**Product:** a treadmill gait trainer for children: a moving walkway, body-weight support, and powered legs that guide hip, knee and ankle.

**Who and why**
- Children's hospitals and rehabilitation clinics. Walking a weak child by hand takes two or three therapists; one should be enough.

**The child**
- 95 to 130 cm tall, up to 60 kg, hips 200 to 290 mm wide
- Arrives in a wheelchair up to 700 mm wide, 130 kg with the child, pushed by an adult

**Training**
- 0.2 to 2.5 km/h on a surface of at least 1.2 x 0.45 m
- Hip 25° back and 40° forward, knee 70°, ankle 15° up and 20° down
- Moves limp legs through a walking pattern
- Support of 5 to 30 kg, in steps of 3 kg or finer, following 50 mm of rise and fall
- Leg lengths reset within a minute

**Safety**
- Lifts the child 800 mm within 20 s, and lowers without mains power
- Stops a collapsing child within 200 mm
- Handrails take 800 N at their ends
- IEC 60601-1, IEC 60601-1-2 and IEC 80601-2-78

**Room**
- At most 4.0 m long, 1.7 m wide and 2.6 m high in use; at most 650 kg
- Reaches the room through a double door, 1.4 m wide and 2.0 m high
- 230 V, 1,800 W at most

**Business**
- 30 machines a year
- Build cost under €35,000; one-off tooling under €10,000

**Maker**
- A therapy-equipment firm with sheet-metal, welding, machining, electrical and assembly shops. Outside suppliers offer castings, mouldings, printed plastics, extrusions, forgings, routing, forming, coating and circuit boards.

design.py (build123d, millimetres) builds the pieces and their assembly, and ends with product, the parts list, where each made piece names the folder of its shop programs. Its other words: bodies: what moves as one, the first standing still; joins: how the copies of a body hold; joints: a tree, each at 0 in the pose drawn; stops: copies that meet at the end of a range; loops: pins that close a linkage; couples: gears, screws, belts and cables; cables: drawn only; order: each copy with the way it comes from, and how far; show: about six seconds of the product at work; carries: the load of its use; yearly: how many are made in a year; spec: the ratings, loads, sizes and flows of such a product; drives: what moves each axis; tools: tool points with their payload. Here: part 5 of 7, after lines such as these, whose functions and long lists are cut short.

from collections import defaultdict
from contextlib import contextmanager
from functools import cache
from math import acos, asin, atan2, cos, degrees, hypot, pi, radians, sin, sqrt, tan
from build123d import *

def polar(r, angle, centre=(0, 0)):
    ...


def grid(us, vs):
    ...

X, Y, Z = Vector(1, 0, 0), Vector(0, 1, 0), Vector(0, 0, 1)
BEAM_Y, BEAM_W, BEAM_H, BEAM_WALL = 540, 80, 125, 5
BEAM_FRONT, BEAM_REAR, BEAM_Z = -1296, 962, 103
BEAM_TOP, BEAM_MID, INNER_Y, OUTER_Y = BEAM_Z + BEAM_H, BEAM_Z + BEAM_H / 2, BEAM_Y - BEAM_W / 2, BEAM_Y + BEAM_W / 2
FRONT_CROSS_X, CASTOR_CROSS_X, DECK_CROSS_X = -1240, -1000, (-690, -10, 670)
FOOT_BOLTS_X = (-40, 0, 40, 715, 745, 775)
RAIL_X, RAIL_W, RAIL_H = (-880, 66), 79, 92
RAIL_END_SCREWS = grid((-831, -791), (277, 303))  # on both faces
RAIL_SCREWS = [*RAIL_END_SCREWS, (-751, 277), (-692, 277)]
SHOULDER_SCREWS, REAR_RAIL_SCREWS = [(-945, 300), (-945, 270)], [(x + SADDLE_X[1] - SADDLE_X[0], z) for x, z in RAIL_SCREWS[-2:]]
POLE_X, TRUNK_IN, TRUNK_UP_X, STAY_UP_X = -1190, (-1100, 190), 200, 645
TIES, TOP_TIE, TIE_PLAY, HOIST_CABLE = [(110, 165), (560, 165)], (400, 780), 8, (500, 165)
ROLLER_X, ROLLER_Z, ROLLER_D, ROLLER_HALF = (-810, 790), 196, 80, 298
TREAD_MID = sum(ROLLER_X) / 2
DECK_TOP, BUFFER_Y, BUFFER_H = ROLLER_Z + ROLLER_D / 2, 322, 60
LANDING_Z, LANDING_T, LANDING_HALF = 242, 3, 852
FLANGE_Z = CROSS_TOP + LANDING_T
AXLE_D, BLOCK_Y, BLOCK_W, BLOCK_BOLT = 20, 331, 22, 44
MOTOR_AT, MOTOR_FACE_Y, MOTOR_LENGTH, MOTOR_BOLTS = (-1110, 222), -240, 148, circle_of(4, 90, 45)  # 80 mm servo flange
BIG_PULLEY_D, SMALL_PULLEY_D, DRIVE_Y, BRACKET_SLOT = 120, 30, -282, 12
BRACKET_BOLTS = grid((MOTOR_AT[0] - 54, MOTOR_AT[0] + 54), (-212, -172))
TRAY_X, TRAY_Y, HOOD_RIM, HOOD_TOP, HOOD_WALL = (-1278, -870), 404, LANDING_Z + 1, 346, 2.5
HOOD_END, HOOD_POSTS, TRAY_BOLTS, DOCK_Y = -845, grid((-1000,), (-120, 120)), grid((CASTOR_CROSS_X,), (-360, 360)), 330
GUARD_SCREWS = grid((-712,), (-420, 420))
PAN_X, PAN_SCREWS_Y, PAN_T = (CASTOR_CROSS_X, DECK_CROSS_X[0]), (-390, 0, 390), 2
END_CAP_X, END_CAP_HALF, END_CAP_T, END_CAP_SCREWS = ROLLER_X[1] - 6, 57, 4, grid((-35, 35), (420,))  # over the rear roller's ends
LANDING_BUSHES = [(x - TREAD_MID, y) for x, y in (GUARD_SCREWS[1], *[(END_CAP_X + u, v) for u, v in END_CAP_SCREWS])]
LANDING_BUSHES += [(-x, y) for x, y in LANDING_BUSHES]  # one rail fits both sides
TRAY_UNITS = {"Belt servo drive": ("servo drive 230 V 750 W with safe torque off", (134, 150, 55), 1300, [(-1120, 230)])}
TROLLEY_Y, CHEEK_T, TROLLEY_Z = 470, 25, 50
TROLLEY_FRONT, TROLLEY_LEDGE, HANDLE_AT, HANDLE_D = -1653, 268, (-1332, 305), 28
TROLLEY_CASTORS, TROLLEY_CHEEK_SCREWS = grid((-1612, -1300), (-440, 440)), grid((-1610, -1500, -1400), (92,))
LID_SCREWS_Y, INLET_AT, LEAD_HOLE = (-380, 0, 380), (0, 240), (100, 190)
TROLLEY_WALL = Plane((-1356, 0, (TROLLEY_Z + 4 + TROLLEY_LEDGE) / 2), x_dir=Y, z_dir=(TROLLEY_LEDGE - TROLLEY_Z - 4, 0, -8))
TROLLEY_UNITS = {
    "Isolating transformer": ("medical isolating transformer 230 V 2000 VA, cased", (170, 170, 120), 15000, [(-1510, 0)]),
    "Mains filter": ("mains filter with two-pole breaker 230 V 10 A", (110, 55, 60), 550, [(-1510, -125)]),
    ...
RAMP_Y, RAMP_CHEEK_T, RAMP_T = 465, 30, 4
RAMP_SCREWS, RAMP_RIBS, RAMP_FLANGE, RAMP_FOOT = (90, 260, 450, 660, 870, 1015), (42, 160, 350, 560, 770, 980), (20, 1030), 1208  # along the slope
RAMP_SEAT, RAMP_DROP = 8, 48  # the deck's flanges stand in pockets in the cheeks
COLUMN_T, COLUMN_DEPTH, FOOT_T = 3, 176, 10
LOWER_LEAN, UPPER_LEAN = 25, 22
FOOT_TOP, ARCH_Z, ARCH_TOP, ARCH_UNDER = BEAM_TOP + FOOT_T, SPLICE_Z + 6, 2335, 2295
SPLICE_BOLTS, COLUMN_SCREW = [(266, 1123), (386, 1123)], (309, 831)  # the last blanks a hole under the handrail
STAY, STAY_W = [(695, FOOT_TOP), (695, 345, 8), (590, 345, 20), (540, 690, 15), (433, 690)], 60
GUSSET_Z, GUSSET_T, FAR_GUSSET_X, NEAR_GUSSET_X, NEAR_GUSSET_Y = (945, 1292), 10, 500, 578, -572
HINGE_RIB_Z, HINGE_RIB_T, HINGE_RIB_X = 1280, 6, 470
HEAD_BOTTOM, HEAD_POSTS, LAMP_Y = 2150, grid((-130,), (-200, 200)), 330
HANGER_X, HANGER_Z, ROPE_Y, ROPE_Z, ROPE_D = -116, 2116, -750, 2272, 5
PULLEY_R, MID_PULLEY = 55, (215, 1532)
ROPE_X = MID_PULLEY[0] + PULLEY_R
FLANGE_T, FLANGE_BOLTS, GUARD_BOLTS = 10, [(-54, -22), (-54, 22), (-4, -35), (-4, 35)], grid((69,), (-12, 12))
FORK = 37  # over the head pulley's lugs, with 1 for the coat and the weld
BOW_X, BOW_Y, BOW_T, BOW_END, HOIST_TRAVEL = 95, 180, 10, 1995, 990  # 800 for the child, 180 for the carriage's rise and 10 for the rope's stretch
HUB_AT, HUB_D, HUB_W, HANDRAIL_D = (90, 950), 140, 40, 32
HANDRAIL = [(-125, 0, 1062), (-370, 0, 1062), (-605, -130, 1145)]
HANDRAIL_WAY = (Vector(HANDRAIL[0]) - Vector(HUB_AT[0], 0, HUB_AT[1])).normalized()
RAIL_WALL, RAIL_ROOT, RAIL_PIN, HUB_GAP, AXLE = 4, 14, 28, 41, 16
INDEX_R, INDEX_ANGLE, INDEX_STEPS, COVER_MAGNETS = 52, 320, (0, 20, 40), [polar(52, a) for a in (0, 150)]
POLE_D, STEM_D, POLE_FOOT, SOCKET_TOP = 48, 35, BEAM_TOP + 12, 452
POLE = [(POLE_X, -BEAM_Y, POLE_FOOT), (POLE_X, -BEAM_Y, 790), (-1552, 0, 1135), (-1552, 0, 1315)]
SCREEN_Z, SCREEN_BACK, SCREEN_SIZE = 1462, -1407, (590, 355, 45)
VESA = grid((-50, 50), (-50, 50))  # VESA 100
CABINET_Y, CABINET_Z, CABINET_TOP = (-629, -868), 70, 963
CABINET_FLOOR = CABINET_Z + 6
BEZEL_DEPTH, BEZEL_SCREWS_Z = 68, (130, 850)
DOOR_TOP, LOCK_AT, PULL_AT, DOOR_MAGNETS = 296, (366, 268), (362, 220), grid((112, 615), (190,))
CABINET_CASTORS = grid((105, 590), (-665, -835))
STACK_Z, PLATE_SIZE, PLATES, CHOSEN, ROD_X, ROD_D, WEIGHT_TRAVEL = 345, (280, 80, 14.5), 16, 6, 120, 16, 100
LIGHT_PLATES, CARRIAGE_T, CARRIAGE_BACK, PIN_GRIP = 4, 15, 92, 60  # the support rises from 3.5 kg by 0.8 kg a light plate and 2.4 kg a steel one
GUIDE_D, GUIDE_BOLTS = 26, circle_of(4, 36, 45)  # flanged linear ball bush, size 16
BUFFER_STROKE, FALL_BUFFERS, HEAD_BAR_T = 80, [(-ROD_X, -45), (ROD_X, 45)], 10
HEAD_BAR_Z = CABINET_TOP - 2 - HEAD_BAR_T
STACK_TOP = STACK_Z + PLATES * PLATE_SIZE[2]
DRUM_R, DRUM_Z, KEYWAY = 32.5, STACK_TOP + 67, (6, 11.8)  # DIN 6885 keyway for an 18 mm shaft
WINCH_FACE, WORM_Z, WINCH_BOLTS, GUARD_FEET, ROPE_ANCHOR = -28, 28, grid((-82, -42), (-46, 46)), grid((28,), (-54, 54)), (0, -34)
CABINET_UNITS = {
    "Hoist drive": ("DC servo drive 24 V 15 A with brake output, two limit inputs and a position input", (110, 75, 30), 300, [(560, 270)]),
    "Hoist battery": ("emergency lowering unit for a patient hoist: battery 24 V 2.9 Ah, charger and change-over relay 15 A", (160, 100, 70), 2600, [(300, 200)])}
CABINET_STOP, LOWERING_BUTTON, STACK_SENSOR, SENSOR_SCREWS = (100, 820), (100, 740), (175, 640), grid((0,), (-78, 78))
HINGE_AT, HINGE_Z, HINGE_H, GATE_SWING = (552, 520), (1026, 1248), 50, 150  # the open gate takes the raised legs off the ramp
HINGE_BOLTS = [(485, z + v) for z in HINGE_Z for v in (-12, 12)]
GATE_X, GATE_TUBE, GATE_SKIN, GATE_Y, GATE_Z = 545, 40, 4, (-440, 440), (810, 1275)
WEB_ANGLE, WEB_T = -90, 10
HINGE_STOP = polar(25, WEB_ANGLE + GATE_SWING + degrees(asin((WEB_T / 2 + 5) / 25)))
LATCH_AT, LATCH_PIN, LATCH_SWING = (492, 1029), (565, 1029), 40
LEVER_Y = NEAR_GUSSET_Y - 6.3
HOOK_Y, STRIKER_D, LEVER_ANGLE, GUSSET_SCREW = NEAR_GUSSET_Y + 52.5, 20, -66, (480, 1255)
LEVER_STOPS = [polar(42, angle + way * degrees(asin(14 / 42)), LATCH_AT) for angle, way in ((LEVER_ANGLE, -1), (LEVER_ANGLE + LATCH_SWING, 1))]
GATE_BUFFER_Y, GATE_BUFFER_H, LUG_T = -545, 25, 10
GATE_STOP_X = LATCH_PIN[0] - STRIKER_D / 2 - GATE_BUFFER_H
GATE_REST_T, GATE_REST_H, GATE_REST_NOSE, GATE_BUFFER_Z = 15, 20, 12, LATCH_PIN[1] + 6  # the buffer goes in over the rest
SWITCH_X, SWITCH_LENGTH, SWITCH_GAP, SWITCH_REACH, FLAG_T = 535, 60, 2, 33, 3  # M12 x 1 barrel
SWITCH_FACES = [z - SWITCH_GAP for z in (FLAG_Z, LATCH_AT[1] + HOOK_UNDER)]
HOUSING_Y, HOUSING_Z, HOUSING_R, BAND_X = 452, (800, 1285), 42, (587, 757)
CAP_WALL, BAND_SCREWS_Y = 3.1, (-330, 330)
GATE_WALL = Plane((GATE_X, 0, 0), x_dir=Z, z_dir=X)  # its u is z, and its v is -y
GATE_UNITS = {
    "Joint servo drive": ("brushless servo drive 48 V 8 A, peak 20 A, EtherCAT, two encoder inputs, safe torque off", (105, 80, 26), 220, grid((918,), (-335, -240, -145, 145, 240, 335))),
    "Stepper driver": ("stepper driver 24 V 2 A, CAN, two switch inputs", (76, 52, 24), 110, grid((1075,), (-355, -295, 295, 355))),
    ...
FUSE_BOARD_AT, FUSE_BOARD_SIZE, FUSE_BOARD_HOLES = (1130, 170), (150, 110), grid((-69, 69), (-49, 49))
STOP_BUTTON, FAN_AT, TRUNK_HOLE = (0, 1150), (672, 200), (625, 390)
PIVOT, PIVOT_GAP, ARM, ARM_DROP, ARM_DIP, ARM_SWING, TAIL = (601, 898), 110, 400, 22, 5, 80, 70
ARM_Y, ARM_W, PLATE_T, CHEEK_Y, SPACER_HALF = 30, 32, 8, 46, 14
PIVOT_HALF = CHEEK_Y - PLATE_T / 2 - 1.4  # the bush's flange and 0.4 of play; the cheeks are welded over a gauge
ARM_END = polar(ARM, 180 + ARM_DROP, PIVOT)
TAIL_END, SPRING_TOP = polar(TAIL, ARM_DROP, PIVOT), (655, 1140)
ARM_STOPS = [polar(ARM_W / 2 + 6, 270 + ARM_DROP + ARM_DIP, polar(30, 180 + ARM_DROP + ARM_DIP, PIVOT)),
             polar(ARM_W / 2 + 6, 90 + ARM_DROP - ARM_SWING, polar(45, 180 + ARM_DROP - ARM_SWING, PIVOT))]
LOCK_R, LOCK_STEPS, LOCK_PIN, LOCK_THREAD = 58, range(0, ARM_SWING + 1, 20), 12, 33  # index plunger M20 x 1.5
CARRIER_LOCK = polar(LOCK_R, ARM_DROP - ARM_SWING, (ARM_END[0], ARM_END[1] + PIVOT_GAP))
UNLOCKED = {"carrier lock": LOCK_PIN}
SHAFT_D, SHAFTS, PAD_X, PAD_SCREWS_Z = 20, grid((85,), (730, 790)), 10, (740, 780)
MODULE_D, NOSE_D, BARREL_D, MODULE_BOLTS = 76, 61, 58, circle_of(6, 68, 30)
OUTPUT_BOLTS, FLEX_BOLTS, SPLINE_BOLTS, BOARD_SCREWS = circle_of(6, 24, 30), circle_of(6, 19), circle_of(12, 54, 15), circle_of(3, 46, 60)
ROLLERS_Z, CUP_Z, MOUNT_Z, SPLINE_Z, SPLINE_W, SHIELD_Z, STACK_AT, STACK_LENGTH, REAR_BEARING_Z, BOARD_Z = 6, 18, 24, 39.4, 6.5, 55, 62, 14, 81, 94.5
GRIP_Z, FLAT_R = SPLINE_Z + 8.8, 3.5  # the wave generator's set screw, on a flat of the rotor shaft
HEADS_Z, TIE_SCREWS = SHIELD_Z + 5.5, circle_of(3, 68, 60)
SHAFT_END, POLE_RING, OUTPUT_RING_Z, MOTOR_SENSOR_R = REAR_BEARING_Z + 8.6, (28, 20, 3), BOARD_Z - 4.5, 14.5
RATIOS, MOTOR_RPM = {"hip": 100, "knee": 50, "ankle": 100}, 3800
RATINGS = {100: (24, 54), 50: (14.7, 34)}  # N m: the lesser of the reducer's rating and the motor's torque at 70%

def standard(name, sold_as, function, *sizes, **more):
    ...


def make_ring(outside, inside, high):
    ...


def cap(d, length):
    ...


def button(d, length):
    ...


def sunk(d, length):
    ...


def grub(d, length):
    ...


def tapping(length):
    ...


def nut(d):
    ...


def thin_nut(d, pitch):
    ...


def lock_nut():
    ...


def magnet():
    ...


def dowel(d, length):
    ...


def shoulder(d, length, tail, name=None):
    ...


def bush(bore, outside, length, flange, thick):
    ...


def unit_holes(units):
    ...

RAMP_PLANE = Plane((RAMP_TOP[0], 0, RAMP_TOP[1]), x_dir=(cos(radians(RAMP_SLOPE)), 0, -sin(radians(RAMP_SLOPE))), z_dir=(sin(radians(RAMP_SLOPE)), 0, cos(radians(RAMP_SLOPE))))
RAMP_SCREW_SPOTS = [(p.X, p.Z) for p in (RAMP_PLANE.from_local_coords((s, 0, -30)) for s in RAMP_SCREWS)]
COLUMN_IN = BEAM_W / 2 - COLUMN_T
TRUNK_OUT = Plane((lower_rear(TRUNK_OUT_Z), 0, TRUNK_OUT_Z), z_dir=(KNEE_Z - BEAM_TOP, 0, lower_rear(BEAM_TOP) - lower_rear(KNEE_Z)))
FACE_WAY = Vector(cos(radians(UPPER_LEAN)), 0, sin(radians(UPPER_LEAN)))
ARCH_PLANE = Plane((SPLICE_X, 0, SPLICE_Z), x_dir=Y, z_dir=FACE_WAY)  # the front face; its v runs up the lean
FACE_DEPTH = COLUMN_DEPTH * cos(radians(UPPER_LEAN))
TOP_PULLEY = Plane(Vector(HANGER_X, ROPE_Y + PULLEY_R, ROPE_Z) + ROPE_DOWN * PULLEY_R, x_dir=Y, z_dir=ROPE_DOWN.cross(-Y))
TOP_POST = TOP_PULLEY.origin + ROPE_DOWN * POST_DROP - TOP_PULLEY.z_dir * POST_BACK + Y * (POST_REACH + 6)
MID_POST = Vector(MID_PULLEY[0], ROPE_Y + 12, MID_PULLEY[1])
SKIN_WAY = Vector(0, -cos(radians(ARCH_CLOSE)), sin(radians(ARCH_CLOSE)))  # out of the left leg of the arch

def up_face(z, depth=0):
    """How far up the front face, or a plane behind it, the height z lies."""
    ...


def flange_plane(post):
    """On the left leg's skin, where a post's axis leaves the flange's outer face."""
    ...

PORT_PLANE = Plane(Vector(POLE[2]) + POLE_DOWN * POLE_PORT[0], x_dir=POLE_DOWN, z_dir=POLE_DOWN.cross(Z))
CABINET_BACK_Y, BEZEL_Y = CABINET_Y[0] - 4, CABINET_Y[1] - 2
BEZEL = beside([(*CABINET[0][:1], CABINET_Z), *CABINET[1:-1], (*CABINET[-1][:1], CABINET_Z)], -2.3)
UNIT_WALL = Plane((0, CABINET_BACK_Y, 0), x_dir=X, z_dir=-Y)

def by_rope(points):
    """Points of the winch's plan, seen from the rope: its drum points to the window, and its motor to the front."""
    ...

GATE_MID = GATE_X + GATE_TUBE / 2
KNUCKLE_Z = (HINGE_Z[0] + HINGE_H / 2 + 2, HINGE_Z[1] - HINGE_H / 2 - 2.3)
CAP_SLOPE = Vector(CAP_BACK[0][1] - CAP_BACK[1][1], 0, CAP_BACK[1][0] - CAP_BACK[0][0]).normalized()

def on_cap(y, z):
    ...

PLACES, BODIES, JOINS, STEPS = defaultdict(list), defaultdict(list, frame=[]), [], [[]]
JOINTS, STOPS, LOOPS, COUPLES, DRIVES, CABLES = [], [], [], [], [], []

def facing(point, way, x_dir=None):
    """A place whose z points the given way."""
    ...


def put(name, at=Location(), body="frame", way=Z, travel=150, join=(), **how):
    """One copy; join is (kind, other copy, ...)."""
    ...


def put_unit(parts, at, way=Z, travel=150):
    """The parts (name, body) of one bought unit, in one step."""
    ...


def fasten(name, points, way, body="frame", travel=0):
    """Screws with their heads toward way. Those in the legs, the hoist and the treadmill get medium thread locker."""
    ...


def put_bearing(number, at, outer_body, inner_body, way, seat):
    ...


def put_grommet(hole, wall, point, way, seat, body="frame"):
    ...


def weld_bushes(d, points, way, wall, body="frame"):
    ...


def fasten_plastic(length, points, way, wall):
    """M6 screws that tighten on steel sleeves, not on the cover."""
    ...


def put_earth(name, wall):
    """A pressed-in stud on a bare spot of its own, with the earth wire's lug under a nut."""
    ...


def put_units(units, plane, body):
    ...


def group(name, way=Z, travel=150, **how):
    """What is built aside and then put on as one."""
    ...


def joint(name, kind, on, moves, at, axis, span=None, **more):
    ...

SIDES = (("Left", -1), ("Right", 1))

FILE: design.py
def place_treadmill():
    for name, s in SIDES:
        with group(f"{name.lower()} landing"):
            rail = put("Landing rail", Pos(TREAD_MID, 0, 0) * Rot(0, 0, 90 - 90 * s))
            weld_bushes(6, [(x + u, s * BLOCK_Y, FLANGE_Z) for x in ROLLER_X for u in (-BLOCK_BOLT, BLOCK_BOLT)], Z, rail)
            weld_bushes(5, [(TREAD_MID + x, s * y, LANDING_Z) for x, y in LANDING_BUSHES], Z, rail)
    buffers = grid(DECK_CROSS_X, (-BUFFER_Y, BUFFER_Y))
    for x, y in buffers:
        put("Deck buffer", Pos(x, y, FLANGE_Z))
    with group("motor bay", Z, 300):
        tray = put("Motor tray")
        for x, y in HOOD_POSTS:
            put("Hood post", Pos(x, y, FLANGE_Z), join=("weld", tray))
        for d, spots in ((6, BRACKET_BOLTS), (4, unit_holes(TRAY_UNITS))):
            weld_bushes(d, [(x, y, FLANGE_Z) for x, y in spots], Z, tray)
        put_earth("motor tray", tray)
        for s in (-1, 1):
            put_grommet(30, 3, (TRUNK_IN[0], s * TRAY_Y, TRUNK_IN[1]), s * Y, tray)
        put_grommet(40, 3, (TRAY_X[0], *LEAD_HOLE), -X, tray)
        put_units(TRAY_UNITS, Plane.XY.offset(FLANGE_Z), "frame")
        with group("belt motor", Z, 200):
            put("Motor bracket")
            at = facing((MOTOR_AT[0], MOTOR_FACE_Y, MOTOR_AT[1]), -Y, X)
            motor = put_unit([("Belt motor case", "frame"), ("Belt motor shaft", "belt motor")], at, Y, 60)
            fasten(cap(6, 14), [(MOTOR_AT[0] + u, MOTOR_FACE_Y - 5, MOTOR_AT[1] + v) for u, v in MOTOR_BOLTS], -Y)
            flywheel = put("Flywheel", at, "belt motor", -Y, 50)
            fasten(grub(6, 8), [(MOTOR_AT[0], MOTOR_FACE_Y - 19, MOTOR_AT[1] + 16.5)], Z, "belt motor")
        fasten(cap(6, 12), [(x, y, FLANGE_Z + 5) for x, y in BRACKET_BOLTS], Z)
    fasten(cap(8, 12), [(x, y, FLANGE_Z) for x, y in TRAY_BOLTS], Z)
    tubes = {}
    with group("belt unit", Z, 300):
        put("Deck", Pos(TREAD_MID, 0, DECK_TOP))
        for x, body, way in zip(ROLLER_X, ("front roller", "rear roller"), (-X, X)):
            with group(body, way):
                tubes[body] = put("Roller tube", facing((x, 0, ROLLER_Z), Y), body)
                plugs = {s: put("Roller plug", facing((x, s * ROLLER_HALF, ROLLER_Z), s * Y), body, s * Y, 40, ("weld", tubes[body])) for s in (-1, 1)}
                if body == "front roller":
                    pulley = put("Roller pulley", facing((x, DRIVE_Y - 12, ROLLER_Z), Y), body, -Y, 60, ("weld", tubes[body]))
                for s in (-1, 1):
                    put_bearing("6204", facing((x, s * ROLLER_HALF, ROLLER_Z), -s * Y), body, "frame", s * Y, plugs[s])
                put("Roller axle", Pos(x, 0, ROLLER_Z), way=Y, travel=700)
                for s in (-1, 1):
                    put("Axle spacer", facing((x, s * ROLLER_HALF, ROLLER_Z), s * Y), way=s * Y, travel=60)
            joint(body, "hinge", "frame", body, (x, 0, ROLLER_Z), Y)
        belt = put("Running belt", way=Y, travel=650)
        for x, turn in zip(ROLLER_X, (180, 0)):
            for s in (-1, 1):
                put("Axle block", Pos(x, s * BLOCK_Y, ROLLER_Z) * Rot(0, 0, turn), way=s * Y, travel=40)
    # The endless belt is slipped over the left axle block while that is still loose, rolled into the grooves, and tensioned in the motor bracket's slots
    drive_belt = put("Drive belt", in_place="wound")
    fasten(sunk(8, 35), [(x, y, DECK_TOP) for x, y in buffers], Z)
    fasten(cap(6, 20), [(x + u, s * BLOCK_Y, FLANGE_Z + 12) for x in ROLLER_X for u in (-BLOCK_BOLT, BLOCK_BOLT) for s in (-1, 1)], Z)
    for x, way in zip(ROLLER_X, (-1, 1)):
        fasten(cap(8, 45), [(x + 32 * way, s * BLOCK_Y, ROLLER_Z) for s in (-1, 1)], way * X)
    joint("belt motor", "hinge", "frame", "belt motor", (MOTOR_AT[0], 0, MOTOR_AT[1]), Y)
    COUPLES.append({"follows": "belt motor", "drive": "front roller", "between": [flywheel, pulley], "belt": drive_belt})
    COUPLES.append({"follows": "rear roller", "drive": "front roller", "between": [tubes["rear roller"], tubes["front roller"]], "belt": belt})
    DRIVES.append({"joint": "front roller", "by": motor, "rated": 9, "peak": 27, "speed": 1140, "brake": True})  # 3 km/h


def place_trolley():
    floor = TROLLEY_Z + 4
    with group("trolley", -X, 200):
        put_earth("trolley tray", put("Trolley tray"))
        for x, y in TROLLEY_CASTORS:
            put("Trolley castor", Pos(x, y, TROLLEY_Z) * Rot(0, 0, 0 if x < -1500 else 180), way=-Z, travel=30)
            put(nut(8), Pos(x, y, floor), travel=14)
        for name, s in SIDES:
            put(f"{name} trolley cheek", Pos(0, s * TROLLEY_Y, 0), way=s * Y, travel=50)
            fasten(tapping(19), [(x, s * (TROLLEY_Y - 4), z) for x, z in TROLLEY_CHEEK_SCREWS], -s * Y)
            if s < 0:
                put("Trolley handle", facing((HANDLE_AT[0], 0, HANDLE_AT[1]), Y), way=Y, travel=50)
        put_units(TROLLEY_UNITS, Plane.XY.offset(floor), "frame")
        with group("trolley back", path=[[0, 0, 14], [160, 0, 0]]):
            back = put("Trolley back")
            put_earth("trolley back", back)
        put_grommet(40, 1.5, TROLLEY_WALL.from_local_coords((LEAD_HOLE[0], LEAD_HOLE[1] - TROLLEY_WALL.origin.Z, 1.5)), TROLLEY_WALL.z_dir, back)
        fasten(cap(4, 6), [(-1340, y, floor + 1.5) for y in LID_SCREWS_Y], Z)
        with group("trolley lid", Z, 300):
            lid = put("Trolley lid")
            put_earth("trolley lid", lid)
            put("Mains inlet", facing((TROLLEY_FRONT, *INLET_AT), -X, Y), way=-X, travel=40, join=("snap", lid))
        fasten(button(4, 8), [(TROLLEY_FRONT, y, 92) for y in LID_SCREWS_Y], -X)
        fasten(tapping(9.5), [(-1372, y, TROLLEY_LEDGE + 3) for y in LID_SCREWS_Y], Z)
    for s in (-1, 1):
        put("Tie spacer", Pos(FRONT_CROSS_X, s * DOCK_Y, floor), way=s * Y, travel=60)
    fasten(cap(8, 110), [(FRONT_CROSS_X, s * DOCK_Y, FLANGE_Z) for s in (-1, 1)], Z)
    for s in (-1, 1):
        put(nut(8), facing((FRONT_CROSS_X, s * DOCK_Y, TROLLEY_Z), -Z), way=-Z, travel=12)


def place_trim():
    put("Motor hood", travel=200)
    fasten_plastic(12, [(x, y, HOOD_TOP) for x, y in HOOD_POSTS], Z, HOOD_WALL)
    for _, s in SIDES:
        put("Roller end cap", Pos(END_CAP_X, 0, 0) * Rot(0, 0, 90 - 90 * s), travel=60)
        fasten(button(5, 12), [(END_CAP_X + u, s * v, LANDING_Z + END_CAP_T) for u, v in END_CAP_SCREWS], Z)
    for name, s in SIDES:
        put(f"{name} upper rail", Pos(0, s * BEAM_Y, 0), travel=110)
        fasten(button(6, 10), [(x, s * (BEAM_Y + RAIL_W / 2), z) for x, z in RAIL_SCREWS], s * Y)
        fasten(button(6, 10), [(x, s * (BEAM_Y - RAIL_W / 2), z) for x, z in RAIL_END_SCREWS + REAR_RAIL_SCREWS], -s * Y)
    put("Toe guard")
    fasten(button(5, 8), [(x, y, LANDING_Z + 2) for x, y in GUARD_SCREWS], Z)
    shoulders = []
    for name, s in SIDES:
        shoulders.append(put(f"{name} shoulder"))
        fasten_plastic(12, [(x, s * (INNER_Y - 0.5), z) for x, z in SHOULDER_SCREWS], -s * Y, 3)
    put("Bridge", join=("glue", *shoulders))
    put("Belly pan", way=-Z, travel=30)  # with the machine raised by its lift sockets
    fasten(button(5, 8), [(x, y, BEAM_Z - PAN_T) for x, y in grid(PAN_X, PAN_SCREWS_Y)], -Z)


def place_ramp():
    with group("ramp", path=[[0, 0, 11], [200, 0, 0]]):
        deck = put("Ramp deck", RAMP_PLANE.location)
        for s in RAMP_RIBS:
            put("Ramp rib", RAMP_PLANE.location * Pos(s, 0, -RAMP_T - 20), way=-RAMP_PLANE.z_dir, travel=60, join=("weld", deck))
        put("Ramp foot", RAMP_PLANE.location * Pos(RAMP_FOOT, 0, -RAMP_T - 15), way=-RAMP_PLANE.z_dir, travel=60, join=("weld", deck))
        put("Ramp tread", RAMP_PLANE.location, join=("glue", deck))
        for name, s in SIDES:
            put(f"{name} ramp cheek", Pos(0, s * RAMP_Y, 0), way=s * Y, travel=50)
            fasten(tapping(19), [(x, s * (RAMP_Y + RAMP_SEAT - RAMP_T), z) for x, z in RAMP_SCREW_SPOTS], -s * Y)


def place_columns():
    up_lean = Vector(-sin(radians(LOWER_LEAN)), 0, cos(radians(LOWER_LEAN)))
    for name, s in SIDES:
        at = Pos(0, s * BEAM_Y, 0)
        with group(f"{name.lower()} column", Z, 200):
            foot = put("Column foot", at)
            front, rear = put("Column front", at, join=("weld", foot)), put("Column rear", at, way=X, join=("weld", foot))
            sides = [put("Column side", at * Pos(0, t * (COLUMN_IN + COLUMN_T / 2), 0), way=t * Y, travel=60, join=("weld", foot, front, rear)) for t in (-1, 1)]
            back = put("Stay back", at, way=X, join=("weld", foot, rear))
            weld_bushes(4, [(STAY_UP_X + u, s * BEAM_Y, STAY[1][1]) for u in (-26, 26)], Z, back)
            for t in (-1, 1):
                put("Stay side", at * Pos(0, t * (STAY_W - COLUMN_T) / 2, 0), way=t * Y, travel=60, join=("weld", foot, rear, back))
            for t in (-1, 1):
                put("Handrail plate", at * Pos(0, t * (HUB_GAP / 2 + 3), 0), way=-X, travel=60, join=("weld", front))
            if s < 0:
                put("Tie boss", facing((TOP_TIE[0], -OUTER_Y, TOP_TIE[1]), -Y), way=-Y, travel=60, join=("weld", sides[0]))
                plate = put("Latch gusset", Pos(0, NEAR_GUSSET_Y, 0), way=X, travel=60, join=("weld", rear))
                put("Gate rest", Pos(0, NEAR_GUSSET_Y + GUSSET_T, 0), way=Y, travel=45, join=("weld", plate))
                put("Gate stop", Pos(GATE_STOP_X, GATE_BUFFER_Y, GATE_BUFFER_Z), way=Y, travel=45, join=("weld", plate))
                for x, z in LEVER_STOPS:
                    put("Lever stop", Pos(x, NEAR_GUSSET_Y, z), way=-Y, travel=25, join=("weld", plate))
                for z in SWITCH_FACES:
                    put("Switch lug", Pos(SWITCH_X, HOOK_Y, z - SWITCH_REACH), way=Y, travel=60, join=("weld", plate))
                put("Latch boss", facing((LATCH_AT[0], NEAR_GUSSET_Y + GUSSET_T, LATCH_AT[1]), Y), way=Y, travel=60, join=("weld", plate))
            else:
                plate = put("Hinge gusset", Pos(0, INNER_Y, 0), way=X, travel=60, join=("weld", rear))
                put("Hinge rib", Pos(0, 0, HINGE_RIB_Z), way=Y, travel=80, join=("weld", plate, rear))
            put_grommet(36, COLUMN_T, TRUNK_OUT.origin + Y * s * BEAM_Y, TRUNK_OUT.z_dir, rear)
            put("Splice collar", at, way=up_lean, travel=90, join=("glue", front))
        fasten(cap(12, 25), [(x, s * BEAM_Y, FOOT_TOP) for x in FOOT_BOLTS_X], Z)  # tightened once the arch has lined up both columns
    put("Gate buffer", facing((GATE_STOP_X, GATE_BUFFER_Y, GATE_BUFFER_Z), X), way=X, travel=20)
    fasten(button(6, 10), [(GUSSET_SCREW[0], NEAR_GUSSET_Y, GUSSET_SCREW[1])], -Y)
    put("Socket box", Pos(STAY_UP_X, -BEAM_Y, STAY[1][1]), travel=80)
    fasten(cap(4, 6), [(STAY_UP_X + u, -BEAM_Y, STAY[1][1] + 2) for u in (-26, 26)], Z)
    with group("arch", up_lean, 340):
        inner = put("Inner skin")
        plates = [put("Splice plate", Pos(0, s * BEAM_Y, 0), way=-Z, travel=40, join=("weld", inner)) for s in (-1, 1)]
        outer = put("Outer skin", join=("weld", *plates))
        for name, end in (("Mid", MID_POST), ("Top", TOP_POST)):
            put(f"{name} doubler", flange_plane(end) * Pos(0, 0, -FLANGE_T - COLUMN_T), way=X, travel=220, join=("weld", outer))
        for depth, way in ((0, -X), (FACE_DEPTH - COLUMN_T, X)):
            put("Arch face", ARCH_PLANE.location * Pos(0, -depth * tan(radians(UPPER_LEAN)), depth), way=way, travel=60, join=("weld", inner, outer))
        for s, plate in zip((-1, 1), plates):
            for t in (-1, 1):
                put("Splice tongue", Pos(0, s * BEAM_Y + t * (COLUMN_IN - 4.3), 0), way=-Z, travel=40, join=("weld", plate))
        for t in (-1, 1):
            put("Head pulley lug", Pos(HANGER_X + (FORK / 2 - 3) * t, -PULLEY_R, ROPE_Z - PULLEY_R), way=-Z, join=("weld", inner))
        for x, y in HEAD_POSTS:
            put("Head post", Pos(x, y, HEAD_BOTTOM + 1.5), way=-Z, join=("weld", inner))
    for s in (-1, 1):
        for t in (-1, 1):
            fasten(button(8, 12), [(x, s * BEAM_Y + t * BEAM_W / 2, z) for x, z in SPLICE_BOLTS], t * Y)
            fasten(button(5, 8), [(COLUMN_SCREW[0], s * BEAM_Y + t * BEAM_W / 2, COLUMN_SCREW[1])], t * Y)


def place_pulley(body, plane, way):
    with group(body, way, 150):
        wheel = put("Rope pulley", plane.location, body)
        put_bearing("6201", plane.location * Pos(0, 0, -5), body, "frame", plane.z_dir, wheel)
        for z, t in ((5, 1), (-12, -1)):
            put("Pulley spacer", plane.location * Pos(0, 0, z), way=plane.z_dir * t, travel=30)
    joint(body, "hinge", "frame", body, plane.origin, plane.z_dir)


def place_rope_gear():
    head = Plane((HANGER_X, -PULLEY_R, ROPE_Z - PULLEY_R), z_dir=-X)
    place_pulley("head pulley", head, -Z)
    put("Load pin", head.location * Pos(0, 0, FORK / 2), way=-X, travel=60)
    put(lock_nut(), facing(head.origin + X * FORK / 2, X), way=X, travel=20)
    with group("head cover", -ARCH_PLANE.y_dir, 200):
        cover = put("Head cover")
        put_grommet(16, 1.5, (HANGER_X, 0, HEAD_BOTTOM), -Z, cover)
        put("Signal lamp", facing(ARCH_PLANE.from_local_coords((LAMP_Y, up_face(HEAD_BOTTOM + 45, 5), 5)), -FACE_WAY), way=-FACE_WAY, travel=40, join=("snap", cover))
    fasten(button(6, 12), [(x, y, HEAD_BOTTOM) for x, y in HEAD_POSTS], -Z)
    mid = Plane((MID_PULLEY[0], ROPE_Y, MID_PULLEY[1]), x_dir=(cos(radians(UPPER_LEAN)), 0, sin(radians(UPPER_LEAN))), z_dir=-Y)
    for name, end, plane in (("Mid", MID_POST, mid), ("Top", TOP_POST, TOP_PULLEY)):
        seat = Plane(flange_plane(end))
        with group(f"{name.lower()} post", SKIN_WAY, 60):
            flange = put("Post flange", seat.location)
            put(f"{name} post", Pos(end), way=-Y, travel=40, join=("weld", flange))
        fasten(cap(8, 25), [seat.from_local_coords(p) for p in FLANGE_BOLTS], SKIN_WAY)
        if name == "Top":
            put("Top cheek", plane.location, way=-Y, travel=60)
            fasten(cap(10, 25), [end - Y * 6], -Y)
        place_pulley(f"{name.lower()} pulley", plane, -Y)
        put("Rope guard", plane.location, way=plane.z_dir * (1 if name == "Mid" else -1), travel=40)
        if name == "Mid":
            put("Mid cheek", plane.location, way=-Y, travel=40)
        fasten(tapping(19), [plane.from_local_coords((u, v, 18)) for u, v in GUARD_BOLTS], plane.z_dir)
        # The shoulder is as long as the stack; the shim lets the bolt clamp it
        put(standard("Pulley shim", "shim ring 12 x 18 x 1", make_ring, 18, 12.1, 1, material="steel", finish="steel", grams=1.1), plane.location * Pos(0, 0, 18), way=plane.z_dir, travel=20)
        fasten(shoulder(12, 30, 16, "Pulley bolt"), [plane.from_local_coords((0, 0, 19))], plane.z_dir, travel=48)
        if name == "Top":
            put(lock_nut(), facing(plane.from_local_coords((0, 0, -12)), -plane.z_dir), way=-plane.z_dir, travel=20)
    with group("hanger", -Z, 100):
        put("Hanger spine", Pos(HANGER_X, 0, HANGER_Z), "hanger")
        put("Rope socket", Pos(HANGER_X, 0, HANGER_Z - 10), "hanger", -Z, 30)
        for x in (HANGER_X - BOW_X, HANGER_X + BOW_X):
            put("Hanger bow", Pos(x, 0, HANGER_Z), "hanger", -Z, 30)
            fasten(cap(6, 20), [(x, y, HANGER_Z - 10 - BOW_T) for y in (-10, 10)], -Z, "hanger")
            for s in (-1, 1):
                put_unit([("Strap", "hanger"), ("Strap loop", "hanger")], Pos(x, s * BOW_Y, BOW_END + 12) * Rot(0, 0, 90 - 90 * s), s * Y, 30)
                fasten(button(6, 10), [(x, s * (BOW_Y + 3), BOW_END + 12)], s * Y, "hanger")
    joint("hoist", "cord", "frame", "hanger", (HANGER_X, 0, HEAD_BOTTOM), -Z, (0, HOIST_TRAVEL))


def place_handrails():
    (x, z), index = HUB_AT, polar(INDEX_R, INDEX_ANGLE)
    for name, s in SIDES:
        centre = Vector(x, s * BEAM_Y, z)
        with group(f"{name.lower()} handrail", -X, 160):
            hub = put("Handrail hub", facing(centre, -Y, HANDRAIL_WAY))
            rail = put(f"{name} handrail", Pos(0, s * BEAM_Y, 0), way=HANDRAIL_WAY, travel=90)
            put(dowel(8, 40), facing(centre + HANDRAIL_WAY * RAIL_PIN + Y * HUB_W / 2, -Y), way=-Y, travel=45, join=("press", hub))
            before, end = (Vector(p[0], s * (BEAM_Y + p[1]), p[2]) for p in HANDRAIL[-2:])
            put("Handrail plug", facing(end, end - before), way=end - before, travel=30, join=("press", rail))
            put("Handrail axle", facing(centre, Y), way=Y, travel=50)
        put("Index pin", facing(centre + Vector(index[0], -s * (HUB_GAP / 2 + 6), index[1]), -s * Y), way=-s * Y, travel=60)
        for t, cover in ((-1, "Outer"), (1, "Inner")):
            face = centre + Y * t * (HUB_GAP / 2 + 6)
            fasten(button(8, 16), [face], t * Y)
            with group(f"{name.lower()} {cover.lower()} holder cover", t * Y, 30):
                lid = put(f"{cover} holder cover", facing(face, t * Y, X))
                magnets = [put(magnet(), facing(face + Vector(u, 0, v), t * Y), way=-t * Y, travel=10, join=("glue", lid)) for u, v in COVER_MAGNETS]
            JOINS.extend([copy, f"Handrail plate-{(s + 1) + (t + 3) // 2}", "magnet"] for copy in magnets)


def place_screen():
    top, lever = Vector(POLE[-1]), Vector(polar(1, 215))
    put("Pole collar", facing((POLE_X, -BEAM_Y, SOCKET_TOP), Z, lever), travel=40, join=("glue", "Pole socket-1"))
    pole = put("Screen pole", travel=260)
    put("Clamping lever", facing(Vector(POLE_X, -BEAM_Y, SOCKET_TOP + 10) + lever * POLE_D / 2, lever, Z.cross(lever)), way=lever, travel=30)
    put("Port cap", PORT_PLANE.location, way=PORT_PLANE.z_dir, travel=20, join=("glue", pole))
    put("Stem collar", facing(top, Z, lever), travel=40, join=("glue", pole))
    at = Pos(top.X, 0, SCREEN_Z)
    put_unit([("Screen head", "frame"), ("Screen tilt plate", "frame")], at, Z, 120)
    put("Clamping lever", facing(top + Z * 10 + lever * STEM_D / 2, lever, Z.cross(lever)), way=lever, travel=30)
    put("Screen", Pos(SCREEN_BACK, 0, SCREEN_Z), way=X, travel=60)
    fasten(cap(4, 10), [(SCREEN_BACK - 3, u, SCREEN_Z + v) for u, v in VESA], -X)


def place_cabinet():
    thick, rods_x = PLATE_SIZE[2], (ROPE_X - ROD_X, ROPE_X + ROD_X)
    winch_at, deck = Pos(ROPE_X + DRUM_R, ROPE_Y, DRUM_Z) * Rot(0, 0, -90), STACK_TOP + CARRIAGE_T
    for x, z in TIES:
        put("Tie spacer", facing((x, -OUTER_Y, z), -Y), way=-Y, travel=60)
    with group("cabinet", -Y, 200):
        floor = put("Cabinet floor")
        shell = put("Cabinet shell", join=("weld", floor))
        back = put("Cabinet back", way=Y, travel=40, join=("weld", floor, shell))
        put_grommet(30, 4, (HOIST_CABLE[0], CABINET_Y[0], HOIST_CABLE[1]), Y, back)
        for x, y in CABINET_CASTORS:
            put("Cabinet castor", Pos(x, y, CABINET_Z) * Rot(0, 0, 0 if x < ROPE_X else 180), way=-Z, travel=30)
            put(nut(10), Pos(x, y, CABINET_FLOOR), travel=12)
        put_units(CABINET_UNITS, UNIT_WALL, "frame")
        sensor = UNIT_WALL.location * Pos(*STACK_SENSOR)
        put("Stack sensor", sensor, way=-Y, travel=40)
        fasten(cap(4, 6), [(sensor * Pos(u, v, 2)).position for u, v in SENSOR_SCREWS], -Y)
        put("Stop button", facing((CABINET_STOP[0], CABINET_Y[0], CABINET_STOP[1]), Y, X), way=Y, travel=30)
        put("Stop contacts", facing((CABINET_STOP[0], CABINET_BACK_Y, CABINET_STOP[1]), Y, X), way=-Y, travel=30)
        put("Lowering button", facing((LOWERING_BUTTON[0], CABINET_Y[0], LOWERING_BUTTON[1]), Y), way=Y, travel=45, join=("snap", back))
    # The ties are tightened in their slots once the base is levelled; over a sill the three of them carry the cabinet
    for x, z in (*TIES, TOP_TIE):
        put(standard("Washer M10", "ISO7089 M10", make_ring, 20, 10.5, 2), facing((x, CABINET_BACK_Y, z), -Y), way=-Y, travel=20)
    fasten(cap(10, 70), [(x, CABINET_BACK_Y - 2, z) for x, z in TIES], -Y)
    fasten(cap(10, 25), [(TOP_TIE[0], CABINET_BACK_Y - 2, TOP_TIE[1])], -Y)
    with group("weight stack", -Y, 300):
        plates = []
        for k in range(PLATES):
            body = "counterweight" if k >= PLATES - CHOSEN else "frame"
            plates.append(put("Weight plate" if k < PLATES - LIGHT_PLATES else "Light plate", Pos(ROPE_X, ROPE_Y, STACK_Z + k * thick), body, travel=30, join=("rests", plates[-1]) if k not in (0, PLATES - CHOSEN) else ()))
        with group("winch", Z, 280):
            carriage = put("Winch carriage", Pos(ROPE_X, ROPE_Y, STACK_TOP), "counterweight")
            for x in rods_x:
                put("Carriage guide", Pos(x, ROPE_Y, deck), "counterweight", travel=30)
                fasten(cap(4, 16), [(x + u, ROPE_Y + v, deck + 6) for u, v in GUIDE_BOLTS], Z, "counterweight", 60)  # tightened once the rods have lined up both guides
            put("Selector bar", Pos(ROPE_X, ROPE_Y, STACK_TOP), "counterweight", -Z, 30, ("glue", carriage))
            put("Shaft end washer", Pos(ROPE_X, ROPE_Y, deck), "counterweight", Z, 20)
            fasten(button(8, 12), [(ROPE_X, ROPE_Y, deck + 3)], Z, "counterweight")
            put(magnet(), facing((STACK_SENSOR[0], ROPE_Y + CARRIAGE_BACK, deck - CARRIAGE_T / 2), Y), "counterweight", Y, 10, ("glue", carriage))
            winch = put_unit([("Winch case", "counterweight"), ("Winch shaft", "drum")], winch_at, Z, 60)
            fasten(sunk(6, 25), [(ROPE_X + u, ROPE_Y + v, STACK_TOP) for u, v in by_rope(WINCH_BOLTS)], -Z, "counterweight")
            put("Drum key", winch_at, "drum", X, 15)
            drum = put("Rope drum", winch_at * facing((0, 0, 0), X, Y), "drum", -Y, 70)
            fasten(grub(8, 12), [(winch_at * Pos(28, 0, 19.5)).position], Z, "drum")
            put("Rope ferrule", winch_at * facing((22, *ROPE_ANCHOR), X), "drum", join=("linked", drum), in_place="threaded")
            put("Drum guard", winch_at, "counterweight", Z, 110)
            fasten(cap(4, 12), [(ROPE_X + u, ROPE_Y + v, deck + 4) for u, v in by_rope(GUARD_FEET)], Z, "counterweight")
        at = facing((ROPE_X, ROPE_Y - PLATE_SIZE[1] / 2, STACK_TOP - (CHOSEN - 0.5) * thick), -Y, X)
        JOINS.append([put_unit([(f"Selector {part}", "counterweight") for part in ("pin", "handle", "button")], at, -Y, 80)[0], plates[-CHOSEN], "snap"])
        for x in rods_x:
            put("Guide rod", Pos(x, ROPE_Y, CABINET_FLOOR), travel=560)
            cushion = put("Stack cushion", Pos(x, ROPE_Y, STACK_Z - 15), way=-Z, travel=280)
            stand = put("Stack stand", Pos(x, ROPE_Y, CABINET_FLOOR), way=-Z, travel=280)
            JOINS.extend([[plates[0], cushion, "rests"], [cushion, stand, "rests"], [stand, floor, "rests"]])
        with group("head bar", Z, 280):
            put("Head bar", Pos(ROPE_X, ROPE_Y, HEAD_BAR_Z))
            for u, v in FALL_BUFFERS:
                _, stop = put_unit([("Fall buffer", "frame"), ("Fall buffer rod", "frame")], Pos(ROPE_X + u, ROPE_Y + v, HEAD_BAR_Z), -Z, 20)
    fasten(button(8, 25), [(x, ROPE_Y, CABINET_TOP) for x in rods_x], Z)
    fasten(button(8, 20), [(x, ROPE_Y, CABINET_Z) for x in rods_x], -Z)
    with group("bezel", -Y, 280):
        face = put("Bezel face")
        put("Bezel band", way=Y, travel=40, join=("weld", face))
        panel = put("Cabinet panel", way=Y, travel=260, join=("glue", face))
        put("Window pane", way=Y, travel=30, join=("glue", panel))
        magnets = [put(magnet(), facing((x, CABINET_Y[1], z), Y), way=Y, travel=20, join=("glue", panel)) for x, z in DOOR_MAGNETS]
        door = put("Cabinet door", way=-Y, travel=30, join=("magnet", *magnets))
        put("Door pull", facing((PULL_AT[0], BEZEL_Y, PULL_AT[1]), -Y, X), way=-Y, travel=30, join=("snap", door))
        for name, way in (("Door lock", -Y), ("Door lock tongue", Y)):
            put(name, facing((LOCK_AT[0], BEZEL_Y, LOCK_AT[1]), -Y, X), way=way, travel=30)
    fasten(tapping(9.5), [(BEZEL[-1][0], CABINET_Y[1] + 30, z) for z in BEZEL_SCREWS_Z], -X)
    fasten(tapping(9.5), [(560, CABINET_Y[1] + 30, BEZEL[1][1])], Z)
    # The winch rides on the chosen plates, so the rope's pull lifts them and they pay out rope as they rise; only the drum is coupled to the hanger
    joint("counterweight", "slide", "frame", "counterweight", (rods_x[1], ROPE_Y, STACK_TOP), Z, (0, WEIGHT_TRAVEL), holds_by="load")
    STOPS.append({"joint": "counterweight", "at": 0, "between": [plates[-CHOSEN], plates[-CHOSEN - 1]]})
    STOPS.append({"joint": "counterweight", "at": WEIGHT_TRAVEL, "between": [carriage, stop]})
    joint("drum", "hinge", "counterweight", "drum", winch_at.position, Y, (0, round(degrees(HOIST_TRAVEL / DRUM_R))))
    COUPLES.append({"follows": "hoist", "drive": "drum", "ratio": round(radians(DRUM_R), 4), "drum": drum})
    DRIVES.append({"joint": "drum", "by": winch, "rated": 30, "peak": 45, "speed": 90, "brake": True})  # 920 N and 51 mm/s at the hanger

def place_latch():
    x, z = LATCH_AT
    with group("latch", path=[[0, 63, 0], [0, 0, 150], [-80, 0, 0], [0, 100, 0], [0, 0, 300]]):
        shaft = put("Latch shaft", Pos(x, 0, z) * Rot(0, -LEVER_ANGLE, 0), "latch")
        put("Latch hook", Pos(x, HOOK_Y, z), "latch", Y, 20, ("weld", shaft))
    along = Vector(cos(radians(LEVER_ANGLE)), 0, sin(radians(LEVER_ANGLE)))
    lever, across_lever = put("Latch lever", facing((x, LEVER_Y + 6, z), -Y, along), "latch", -Y, 20), along.cross(Y)
    put(dowel(4, 30), facing(Vector(x, LEVER_Y, z) - across_lever * 15, across_lever), "latch", across_lever, 34, ("press", shaft))
    for face in SWITCH_FACES:
        put("Gate switch", Pos(SWITCH_X, HOOK_Y, face), way=-Z, travel=SWITCH_REACH + LUG_T + 5)
        put(thin_nut(12, 1), facing((SWITCH_X, HOOK_Y, face - SWITCH_REACH - LUG_T), -Z), way=-Z, travel=25)  # keeps the switch's gap
    # The hook's weight keeps the lever on its lower stop, gate open or shut; the closing striker lifts the hook by its nose, and it drops behind
    joint("latch", "hinge", "frame", "latch", (x, NEAR_GUSSET_Y + 30, z), -Y, (0, LATCH_SWING), holds_by="hand")
    STOPS.extend({"joint": "latch", "at": angle, "between": [lever, f"Lever stop-{k}"]} for k, angle in ((1, 0), (2, LATCH_SWING)))
    STOPS.append({"joint": "gate", "at": 0, "between": ["Striker-1", "Gate buffer-1"]})


def place_carrier():
    lift = Vector(0, 0, PIVOT_GAP)
    at = lambda p, y=0: Vector(p[0], y, p[1])
    bars, spring_y, half = {}, ARM_Y - PLATE_T / 2 - 6, CHEEK_Y + PLATE_T / 2

    def pivot_bolt(spot, body):
        bolt, = fasten(shoulder(12, round(2 * half), 16, "Pivot bolt"), [spot - Y * half], -Y, body, 120)
        put(lock_nut(), facing(spot + Y * half, Y), body, Y, 20)
        return bolt

    for body, name, up in (("lower arm", "Lower bar", Vector()), ("upper arm", "Upper bar", lift)):
        with group(body, -X, 160):
            lean = lambda s: Pos(at(PIVOT, s * ARM_Y) + up) * Rot(0, -ARM_DROP, 0)
            first = put(name, lean(-1), body)
            tubes = [put("Pivot tube", facing(at(p) + up, Y), body, Y, 90, ("weld", first)) for p in (PIVOT, ARM_END)]
            bars[body] = put(name, lean(1), body, Y, 30, ("weld", *tubes))
            for p, sleeve in zip((PIVOT, ARM_END), tubes):
                for s in (-1, 1):
                    put(bush(12, 14, 17, 20, 1), facing(at(p, s * PIVOT_HALF) + up, s * Y), body, s * Y, 20, ("press", sleeve))
        pivot_bolt(at(PIVOT) + up, "gate")
        # The lock pins the carrier for each transfer and while the legs are fitted; with its pin at rest, the gas springs carry the legs and the child's hips move them up and down
        joint("pelvis" if body == "lower arm" else body, "hinge", "gate", body, at(PIVOT) + up, Y, (-ARM_DIP, ARM_SWING), holds_by=["Carrier lock pin-1", "Upper bar-1"],
              after={**UNLOCKED, "left hip": 40, "right hip": 40})
    for spot, angle in zip(ARM_STOPS, (-ARM_DIP, ARM_SWING)):
        STOPS.append({"joint": "pelvis", "at": angle, "between": [bars["lower arm"], pivot_bolt(at(spot), "gate")]})
    down = (at(TAIL_END) - at(SPRING_TOP)).normalized()
    for side, s in SIDES:
        barrel, rod = f"{side.lower()} spring tube", f"{side.lower()} spring rod"
        put_unit([("Gas spring tube", barrel), ("Gas spring rod", rod)], facing(at(SPRING_TOP, s * spring_y), down, Y.cross(down)), X, 80)
        joint(barrel, "hinge", "gate", barrel, at(SPRING_TOP, s * spring_y), Y, (-10, 10))
        joint(rod, "slide", barrel, rod, at(SPRING_TOP, s * spring_y) + down * 150, down, (-6, 88))
        LOOPS.append({"between": [rod, "lower arm"], "at": list(at(TAIL_END, s * spring_y)), "axis": list(Y)})
    for spot, body in ((SPRING_TOP, "gate"), (TAIL_END, "lower arm")):
        put("Spring spacer", facing(at(spot), Y), body, X, 60)
        for s in (-1, 1):
            fasten(shoulder(8, 20, 8), [at(spot, s * (SPACER_HALF + 20))], s * Y, body)
    with group("pelvis", -X, 100):
        plates = [put("Pelvis plate", Pos(0, -CHEEK_Y, 0), "pelvis")]
        shafts = [put("Width shaft", Pos(at(p)), "pelvis", Y, 260, ("glue", plates[0])) for p in SHAFTS]
        plates.append(put("Pelvis plate", Pos(0, CHEEK_Y, 0), "pelvis", Y, 170, ("glue", *shafts)))
        back = put("Back plate", Location(), "pelvis", -X, 30)
        fasten(button(4, 12), [(PAD_X - 4, y, z) for y, z in grid((-CHEEK_Y, CHEEK_Y), PAD_SCREWS_Z)], -X, "pelvis")
        put("Back pad", Location(), "pelvis", -X, 30, ("glue", back))
    for up in (Vector(), lift):
        pivot_bolt(at(ARM_END) + up, "pelvis")
    seat = facing(at(CARRIER_LOCK, -ARM_Y - PLATE_T / 2 - 0.5 - LOCK_THREAD), -Y)
    with group("carrier lock", -Y, 40):
        put_unit([("Carrier lock", "pelvis"), ("Carrier lock pin", "carrier lock")], seat)
        put(thin_nut(20, 1.5), facing(at(CARRIER_LOCK, -half), -Y), "pelvis", Y, 45)
    joint("carrier lock", "slide", "pelvis", "carrier lock", seat.position, -Y, (0, LOCK_PIN))
    joint("pelvis level", "hinge", "lower arm", "pelvis", at(ARM_END), Y, (-ARM_SWING, ARM_DIP))
    LOOPS.append({"between": ["upper arm", "pelvis"], "at": list(at(ARM_END) + lift), "axis": list(Y)})


def place_gate():
    x, y = HINGE_AT
    blocks = []
    for z in HINGE_Z:
        blocks.append(put("Hinge block", Pos(x, y, z), way=Y, travel=110))
        fasten(cap(8, 25), [(u, INNER_Y, v) for u, v in HINGE_BOLTS if abs(v - z) < HINGE_H], -Y)  # tightened once the pin has lined up both blocks
    stop = put(dowel(10, 40), facing((x + HINGE_STOP[0], y + HINGE_STOP[1], HINGE_Z[1] - HINGE_H / 2 + 20), -Z), way=-Z, travel=25, join=("press", blocks[1]))
    with group("gate", X, 700):
        rails = [put("Gate rail", Pos(GATE_MID, 0, GATE_Z[0] + GATE_TUBE / 2) * Rot(0, 180, 0), "gate")]
        posts = [put(name, Pos(GATE_MID, s * (GATE_Y[1] - GATE_TUBE / 2), sum(GATE_Z) / 2), "gate", join=("weld", rails[0])) for name, s in (("Latch post", -1), ("Hinge post", 1))]
        cheeks = [put("Carrier cheek", Pos(0, s * CHEEK_Y, 0), "gate", join=("weld", rails[0])) for s in (-1, 1)]
        rails.append(put("Gate rail", Pos(GATE_MID, 0, GATE_Z[1] - GATE_TUBE / 2), "gate", join=("weld", *posts, *cheeks)))
        for s in (-1, 1):
            put("Spring lug", Pos(0, s * ARM_Y, 0), "gate", X, 60, ("weld", rails[1]))
        put("Striker", Pos(LATCH_PIN[0], 0, LATCH_PIN[1]), "gate", -Y, 60, ("weld", posts[0]))
        put("Switch flag", Location(), "gate", -Y, 40, ("weld", rails[1]))
        web = put("Knuckle web", Pos(x, y, 0) * Rot(0, 0, WEB_ANGLE), "gate", Y, 40, ("weld", posts[1]))
        knuckle = put("Knuckle", Pos(x, y, 0), "gate", Y, 60, ("weld", web))
        put("Gate skin", Location(), "gate", -X, 40, ("weld", *rails, *posts))
        for rail, z, way in zip(rails, GATE_Z, (-Z, Z)):
            weld_bushes(5, [(GATE_MID, v, z) for v in BAND_SCREWS_Y], way, rail, "gate")
        for z, way in zip(KNUCKLE_Z, (-Z, Z)):
            put(bush(20, 24, 25, 30, 2), facing((x, y, z), way), "gate", way, 30, ("press", knuckle))
        place_carrier()
        put_units(GATE_UNITS, GATE_WALL, "gate")
        board = GATE_WALL.location * Pos(*FUSE_BOARD_AT)
        for u, v in FUSE_BOARD_HOLES:
            put(standard("Board spacer", "nylon spacer sleeve 3.2 x 6 x 8", make_ring, 6, 3.2, 8, material="PA6", finish="white plastic", grams=0.2), board * Pos(u, v), "gate", X, 30)
        put("Fuse board", board * Pos(0, 0, 8), "gate", X, 60)
        fasten(cap(3, 14), [(board * Pos(u, v, 9.6)).position for u, v in FUSE_BOARD_HOLES], X, "gate")
    with group("hinge pin", Z, 320):
        top = HINGE_Z[1] + HINGE_H / 2
        put("Hinge pin", Pos(x, y, 0))
        put("Shaft end washer", Pos(x, y, top), travel=20)
        fasten(button(8, 16), [(x, y, top + 3)], Z)
    fasten(grub(8, 20), [(x + 30, y, z) for z in HINGE_Z], X)
    joint("gate", "hinge", "frame", "gate", (x, y, KNUCKLE_Z[0]), Z, (0, GATE_SWING), after={"latch": LATCH_SWING, **UNLOCKED, "pelvis": ARM_SWING})
    STOPS.append({"joint": "gate", "at": GATE_SWING, "between": [web, stop]})


def place_housing():
    for name, z, way in (("Lower band", HOUSING_Z[0], -Z), ("Upper band", HOUSING_Z[1], Z)):
        for y in BAND_SCREWS_Y:
            put("Band spacer", facing((GATE_MID, y, z - way.Z * 2), -way), "gate", way, 30)
        with group(name.lower(), way, 260):
            half = put(name, Location(), "gate")
            if name == "Lower band":
                put_grommet(40, 2, (*TRUNK_HOLE, z), -Z, half, "gate")
                put("Fan", Pos(*FAN_AT, z + 2), "gate", Z, 40)
                fasten(button(4, 10), [(FAN_AT[0] + u, FAN_AT[1] + v, z) for u, v in grid((-35.75, 35.75), (-35.75, 35.75))], -Z, "gate")
        fasten(button(5, 16), [(GATE_MID, y, z) for y in BAND_SCREWS_Y], way, "gate")
    with group("housing cap", X, 100):
        put("Housing cap", Location(), "gate")
        seat, grip = on_cap(*STOP_BUTTON), on_cap(-360, 1158)
        put("Stop button", seat.location, "gate", CAP_SLOPE, 30)
        put("Stop contacts", seat.location * Pos(0, 0, -CAP_WALL), "gate", -CAP_SLOPE, 30)
        put("Gate handle", grip.location, "gate", CAP_SLOPE, 30)
        fasten(button(5, 14), [grip.from_local_coords((u, 0, -CAP_WALL)) for u in (-40, 40)], -CAP_SLOPE, "gate")
    for z, way in zip(HOUSING_Z, (-Z, Z)):
        fasten(tapping(13), [(BAND_X[1] - 14, y, z + way.Z * (CAP_WALL + 1.3)) for y in BAND_SCREWS_Y], way, "gate")


def place_module(name, ratio, at, housing, output, axis):
    """One joint drive, shut by three tie screws on the bench and bolted into its plate; name is the joint that its output turns."""
    out, rotor = Plane(at).z_dir, f"{name} rotor"
    spots = lambda points, z: [(at * Pos(u, v, z)).position for u, v in points]
    with group(f"{name} module", out, 60):
        case = put("Bearing housing", at, housing)
        put_unit([("Roller bearing outer ring", housing), ("Roller bearing inner ring", output)], at, out, 40)
        put("Lip seal", at, housing, -out, 15, ("press", case))
        hub = put("Output hub", at, output, -out, 30)
        put("Bearing clamp", at * Pos(0, 0, CUP_Z - 2), output, out, 30)
        put("Gear housing", at, housing, out, 30)
        cup = put(f"Flexspline {ratio}", at, output, out, 40)
        put("Cup washer", at * Pos(0, 0, CUP_Z + 3.5), output, out, 40)
        fasten(cap(5, 14), spots(FLEX_BOLTS, CUP_Z + 5.5), out, output)
        put(f"Circular spline {ratio}", at, housing, out, 20)
        fasten(cap(3, 12), spots(SPLINE_BOLTS, SPLINE_Z + SPLINE_W), out, housing)
        with group(f"{name} motor", out, 30):
            barrel = put("Motor housing", at, housing)
            rear = put_bearing("6800", at * Pos(0, 0, REAR_BEARING_Z), housing, rotor, -out, barrel)
            stator = put("Stator", at, housing, -out, 40, ("glue", barrel))
            with group(rotor, -out, 50):
                shaft = put("Rotor shaft", at, rotor)
                magnets = put("Rotor", at, rotor, out, 40, ("glue", shaft))
            with group(f"{name} shield", -out, 30):
                shield = put("Motor shield", at, housing)
                front = put_bearing("6800", at * Pos(0, 0, SHIELD_Z - 3), housing, rotor, out, shield)
            JOINS.extend([[front, shaft, "press"], [rear, shaft, "press"]])
            wave = put(f"Wave generator {ratio}", at, rotor, -out, 25)
            fasten(grub(3, 5), spots([(FLAT_R + 5, 0)], GRIP_Z), Plane(at).x_dir, rotor)
            fasten(grub(5, 6), spots([(MODULE_D / 2 - 0.2, 0)], GRIP_Z), Plane(at).x_dir, housing)
            carrier = put("Encoder hub", at, rotor, out, 20, ("glue", shaft))
            put("Motor encoder ring", at * Pos(0, 0, SHAFT_END), rotor, out, 20, ("glue", carrier))
        fasten(cap(3, 35), spots(TIE_SCREWS, HEADS_Z), out, housing)
        rod = put("Encoder rod", at, output, out, 90, ("glue", hub))
        put("Output encoder ring", at * Pos(0, 0, OUTPUT_RING_Z), output, out, 15, ("glue", rod))
        put("Encoder board", at * Pos(0, 0, BOARD_Z), housing, out, 20)
        fasten(cap(3, 6), spots(BOARD_SCREWS, BOARD_Z + 1.6), out, housing)
    fasten(cap(4, 45), spots(MODULE_BOLTS, HEADS_Z), out, housing)
    joint(rotor, "hinge", housing, rotor, spots([(0, 0)], STACK_AT)[0], axis)
    COUPLES.append({"follows": rotor, "drive": name, "ratio": -ratio, "between": [wave, cup], "unit": True})
    return {"by": [stator, magnets], "rated": RATINGS[ratio][0], "peak": RATINGS[ratio][1], "speed": MOTOR_RPM * 6 // ratio}
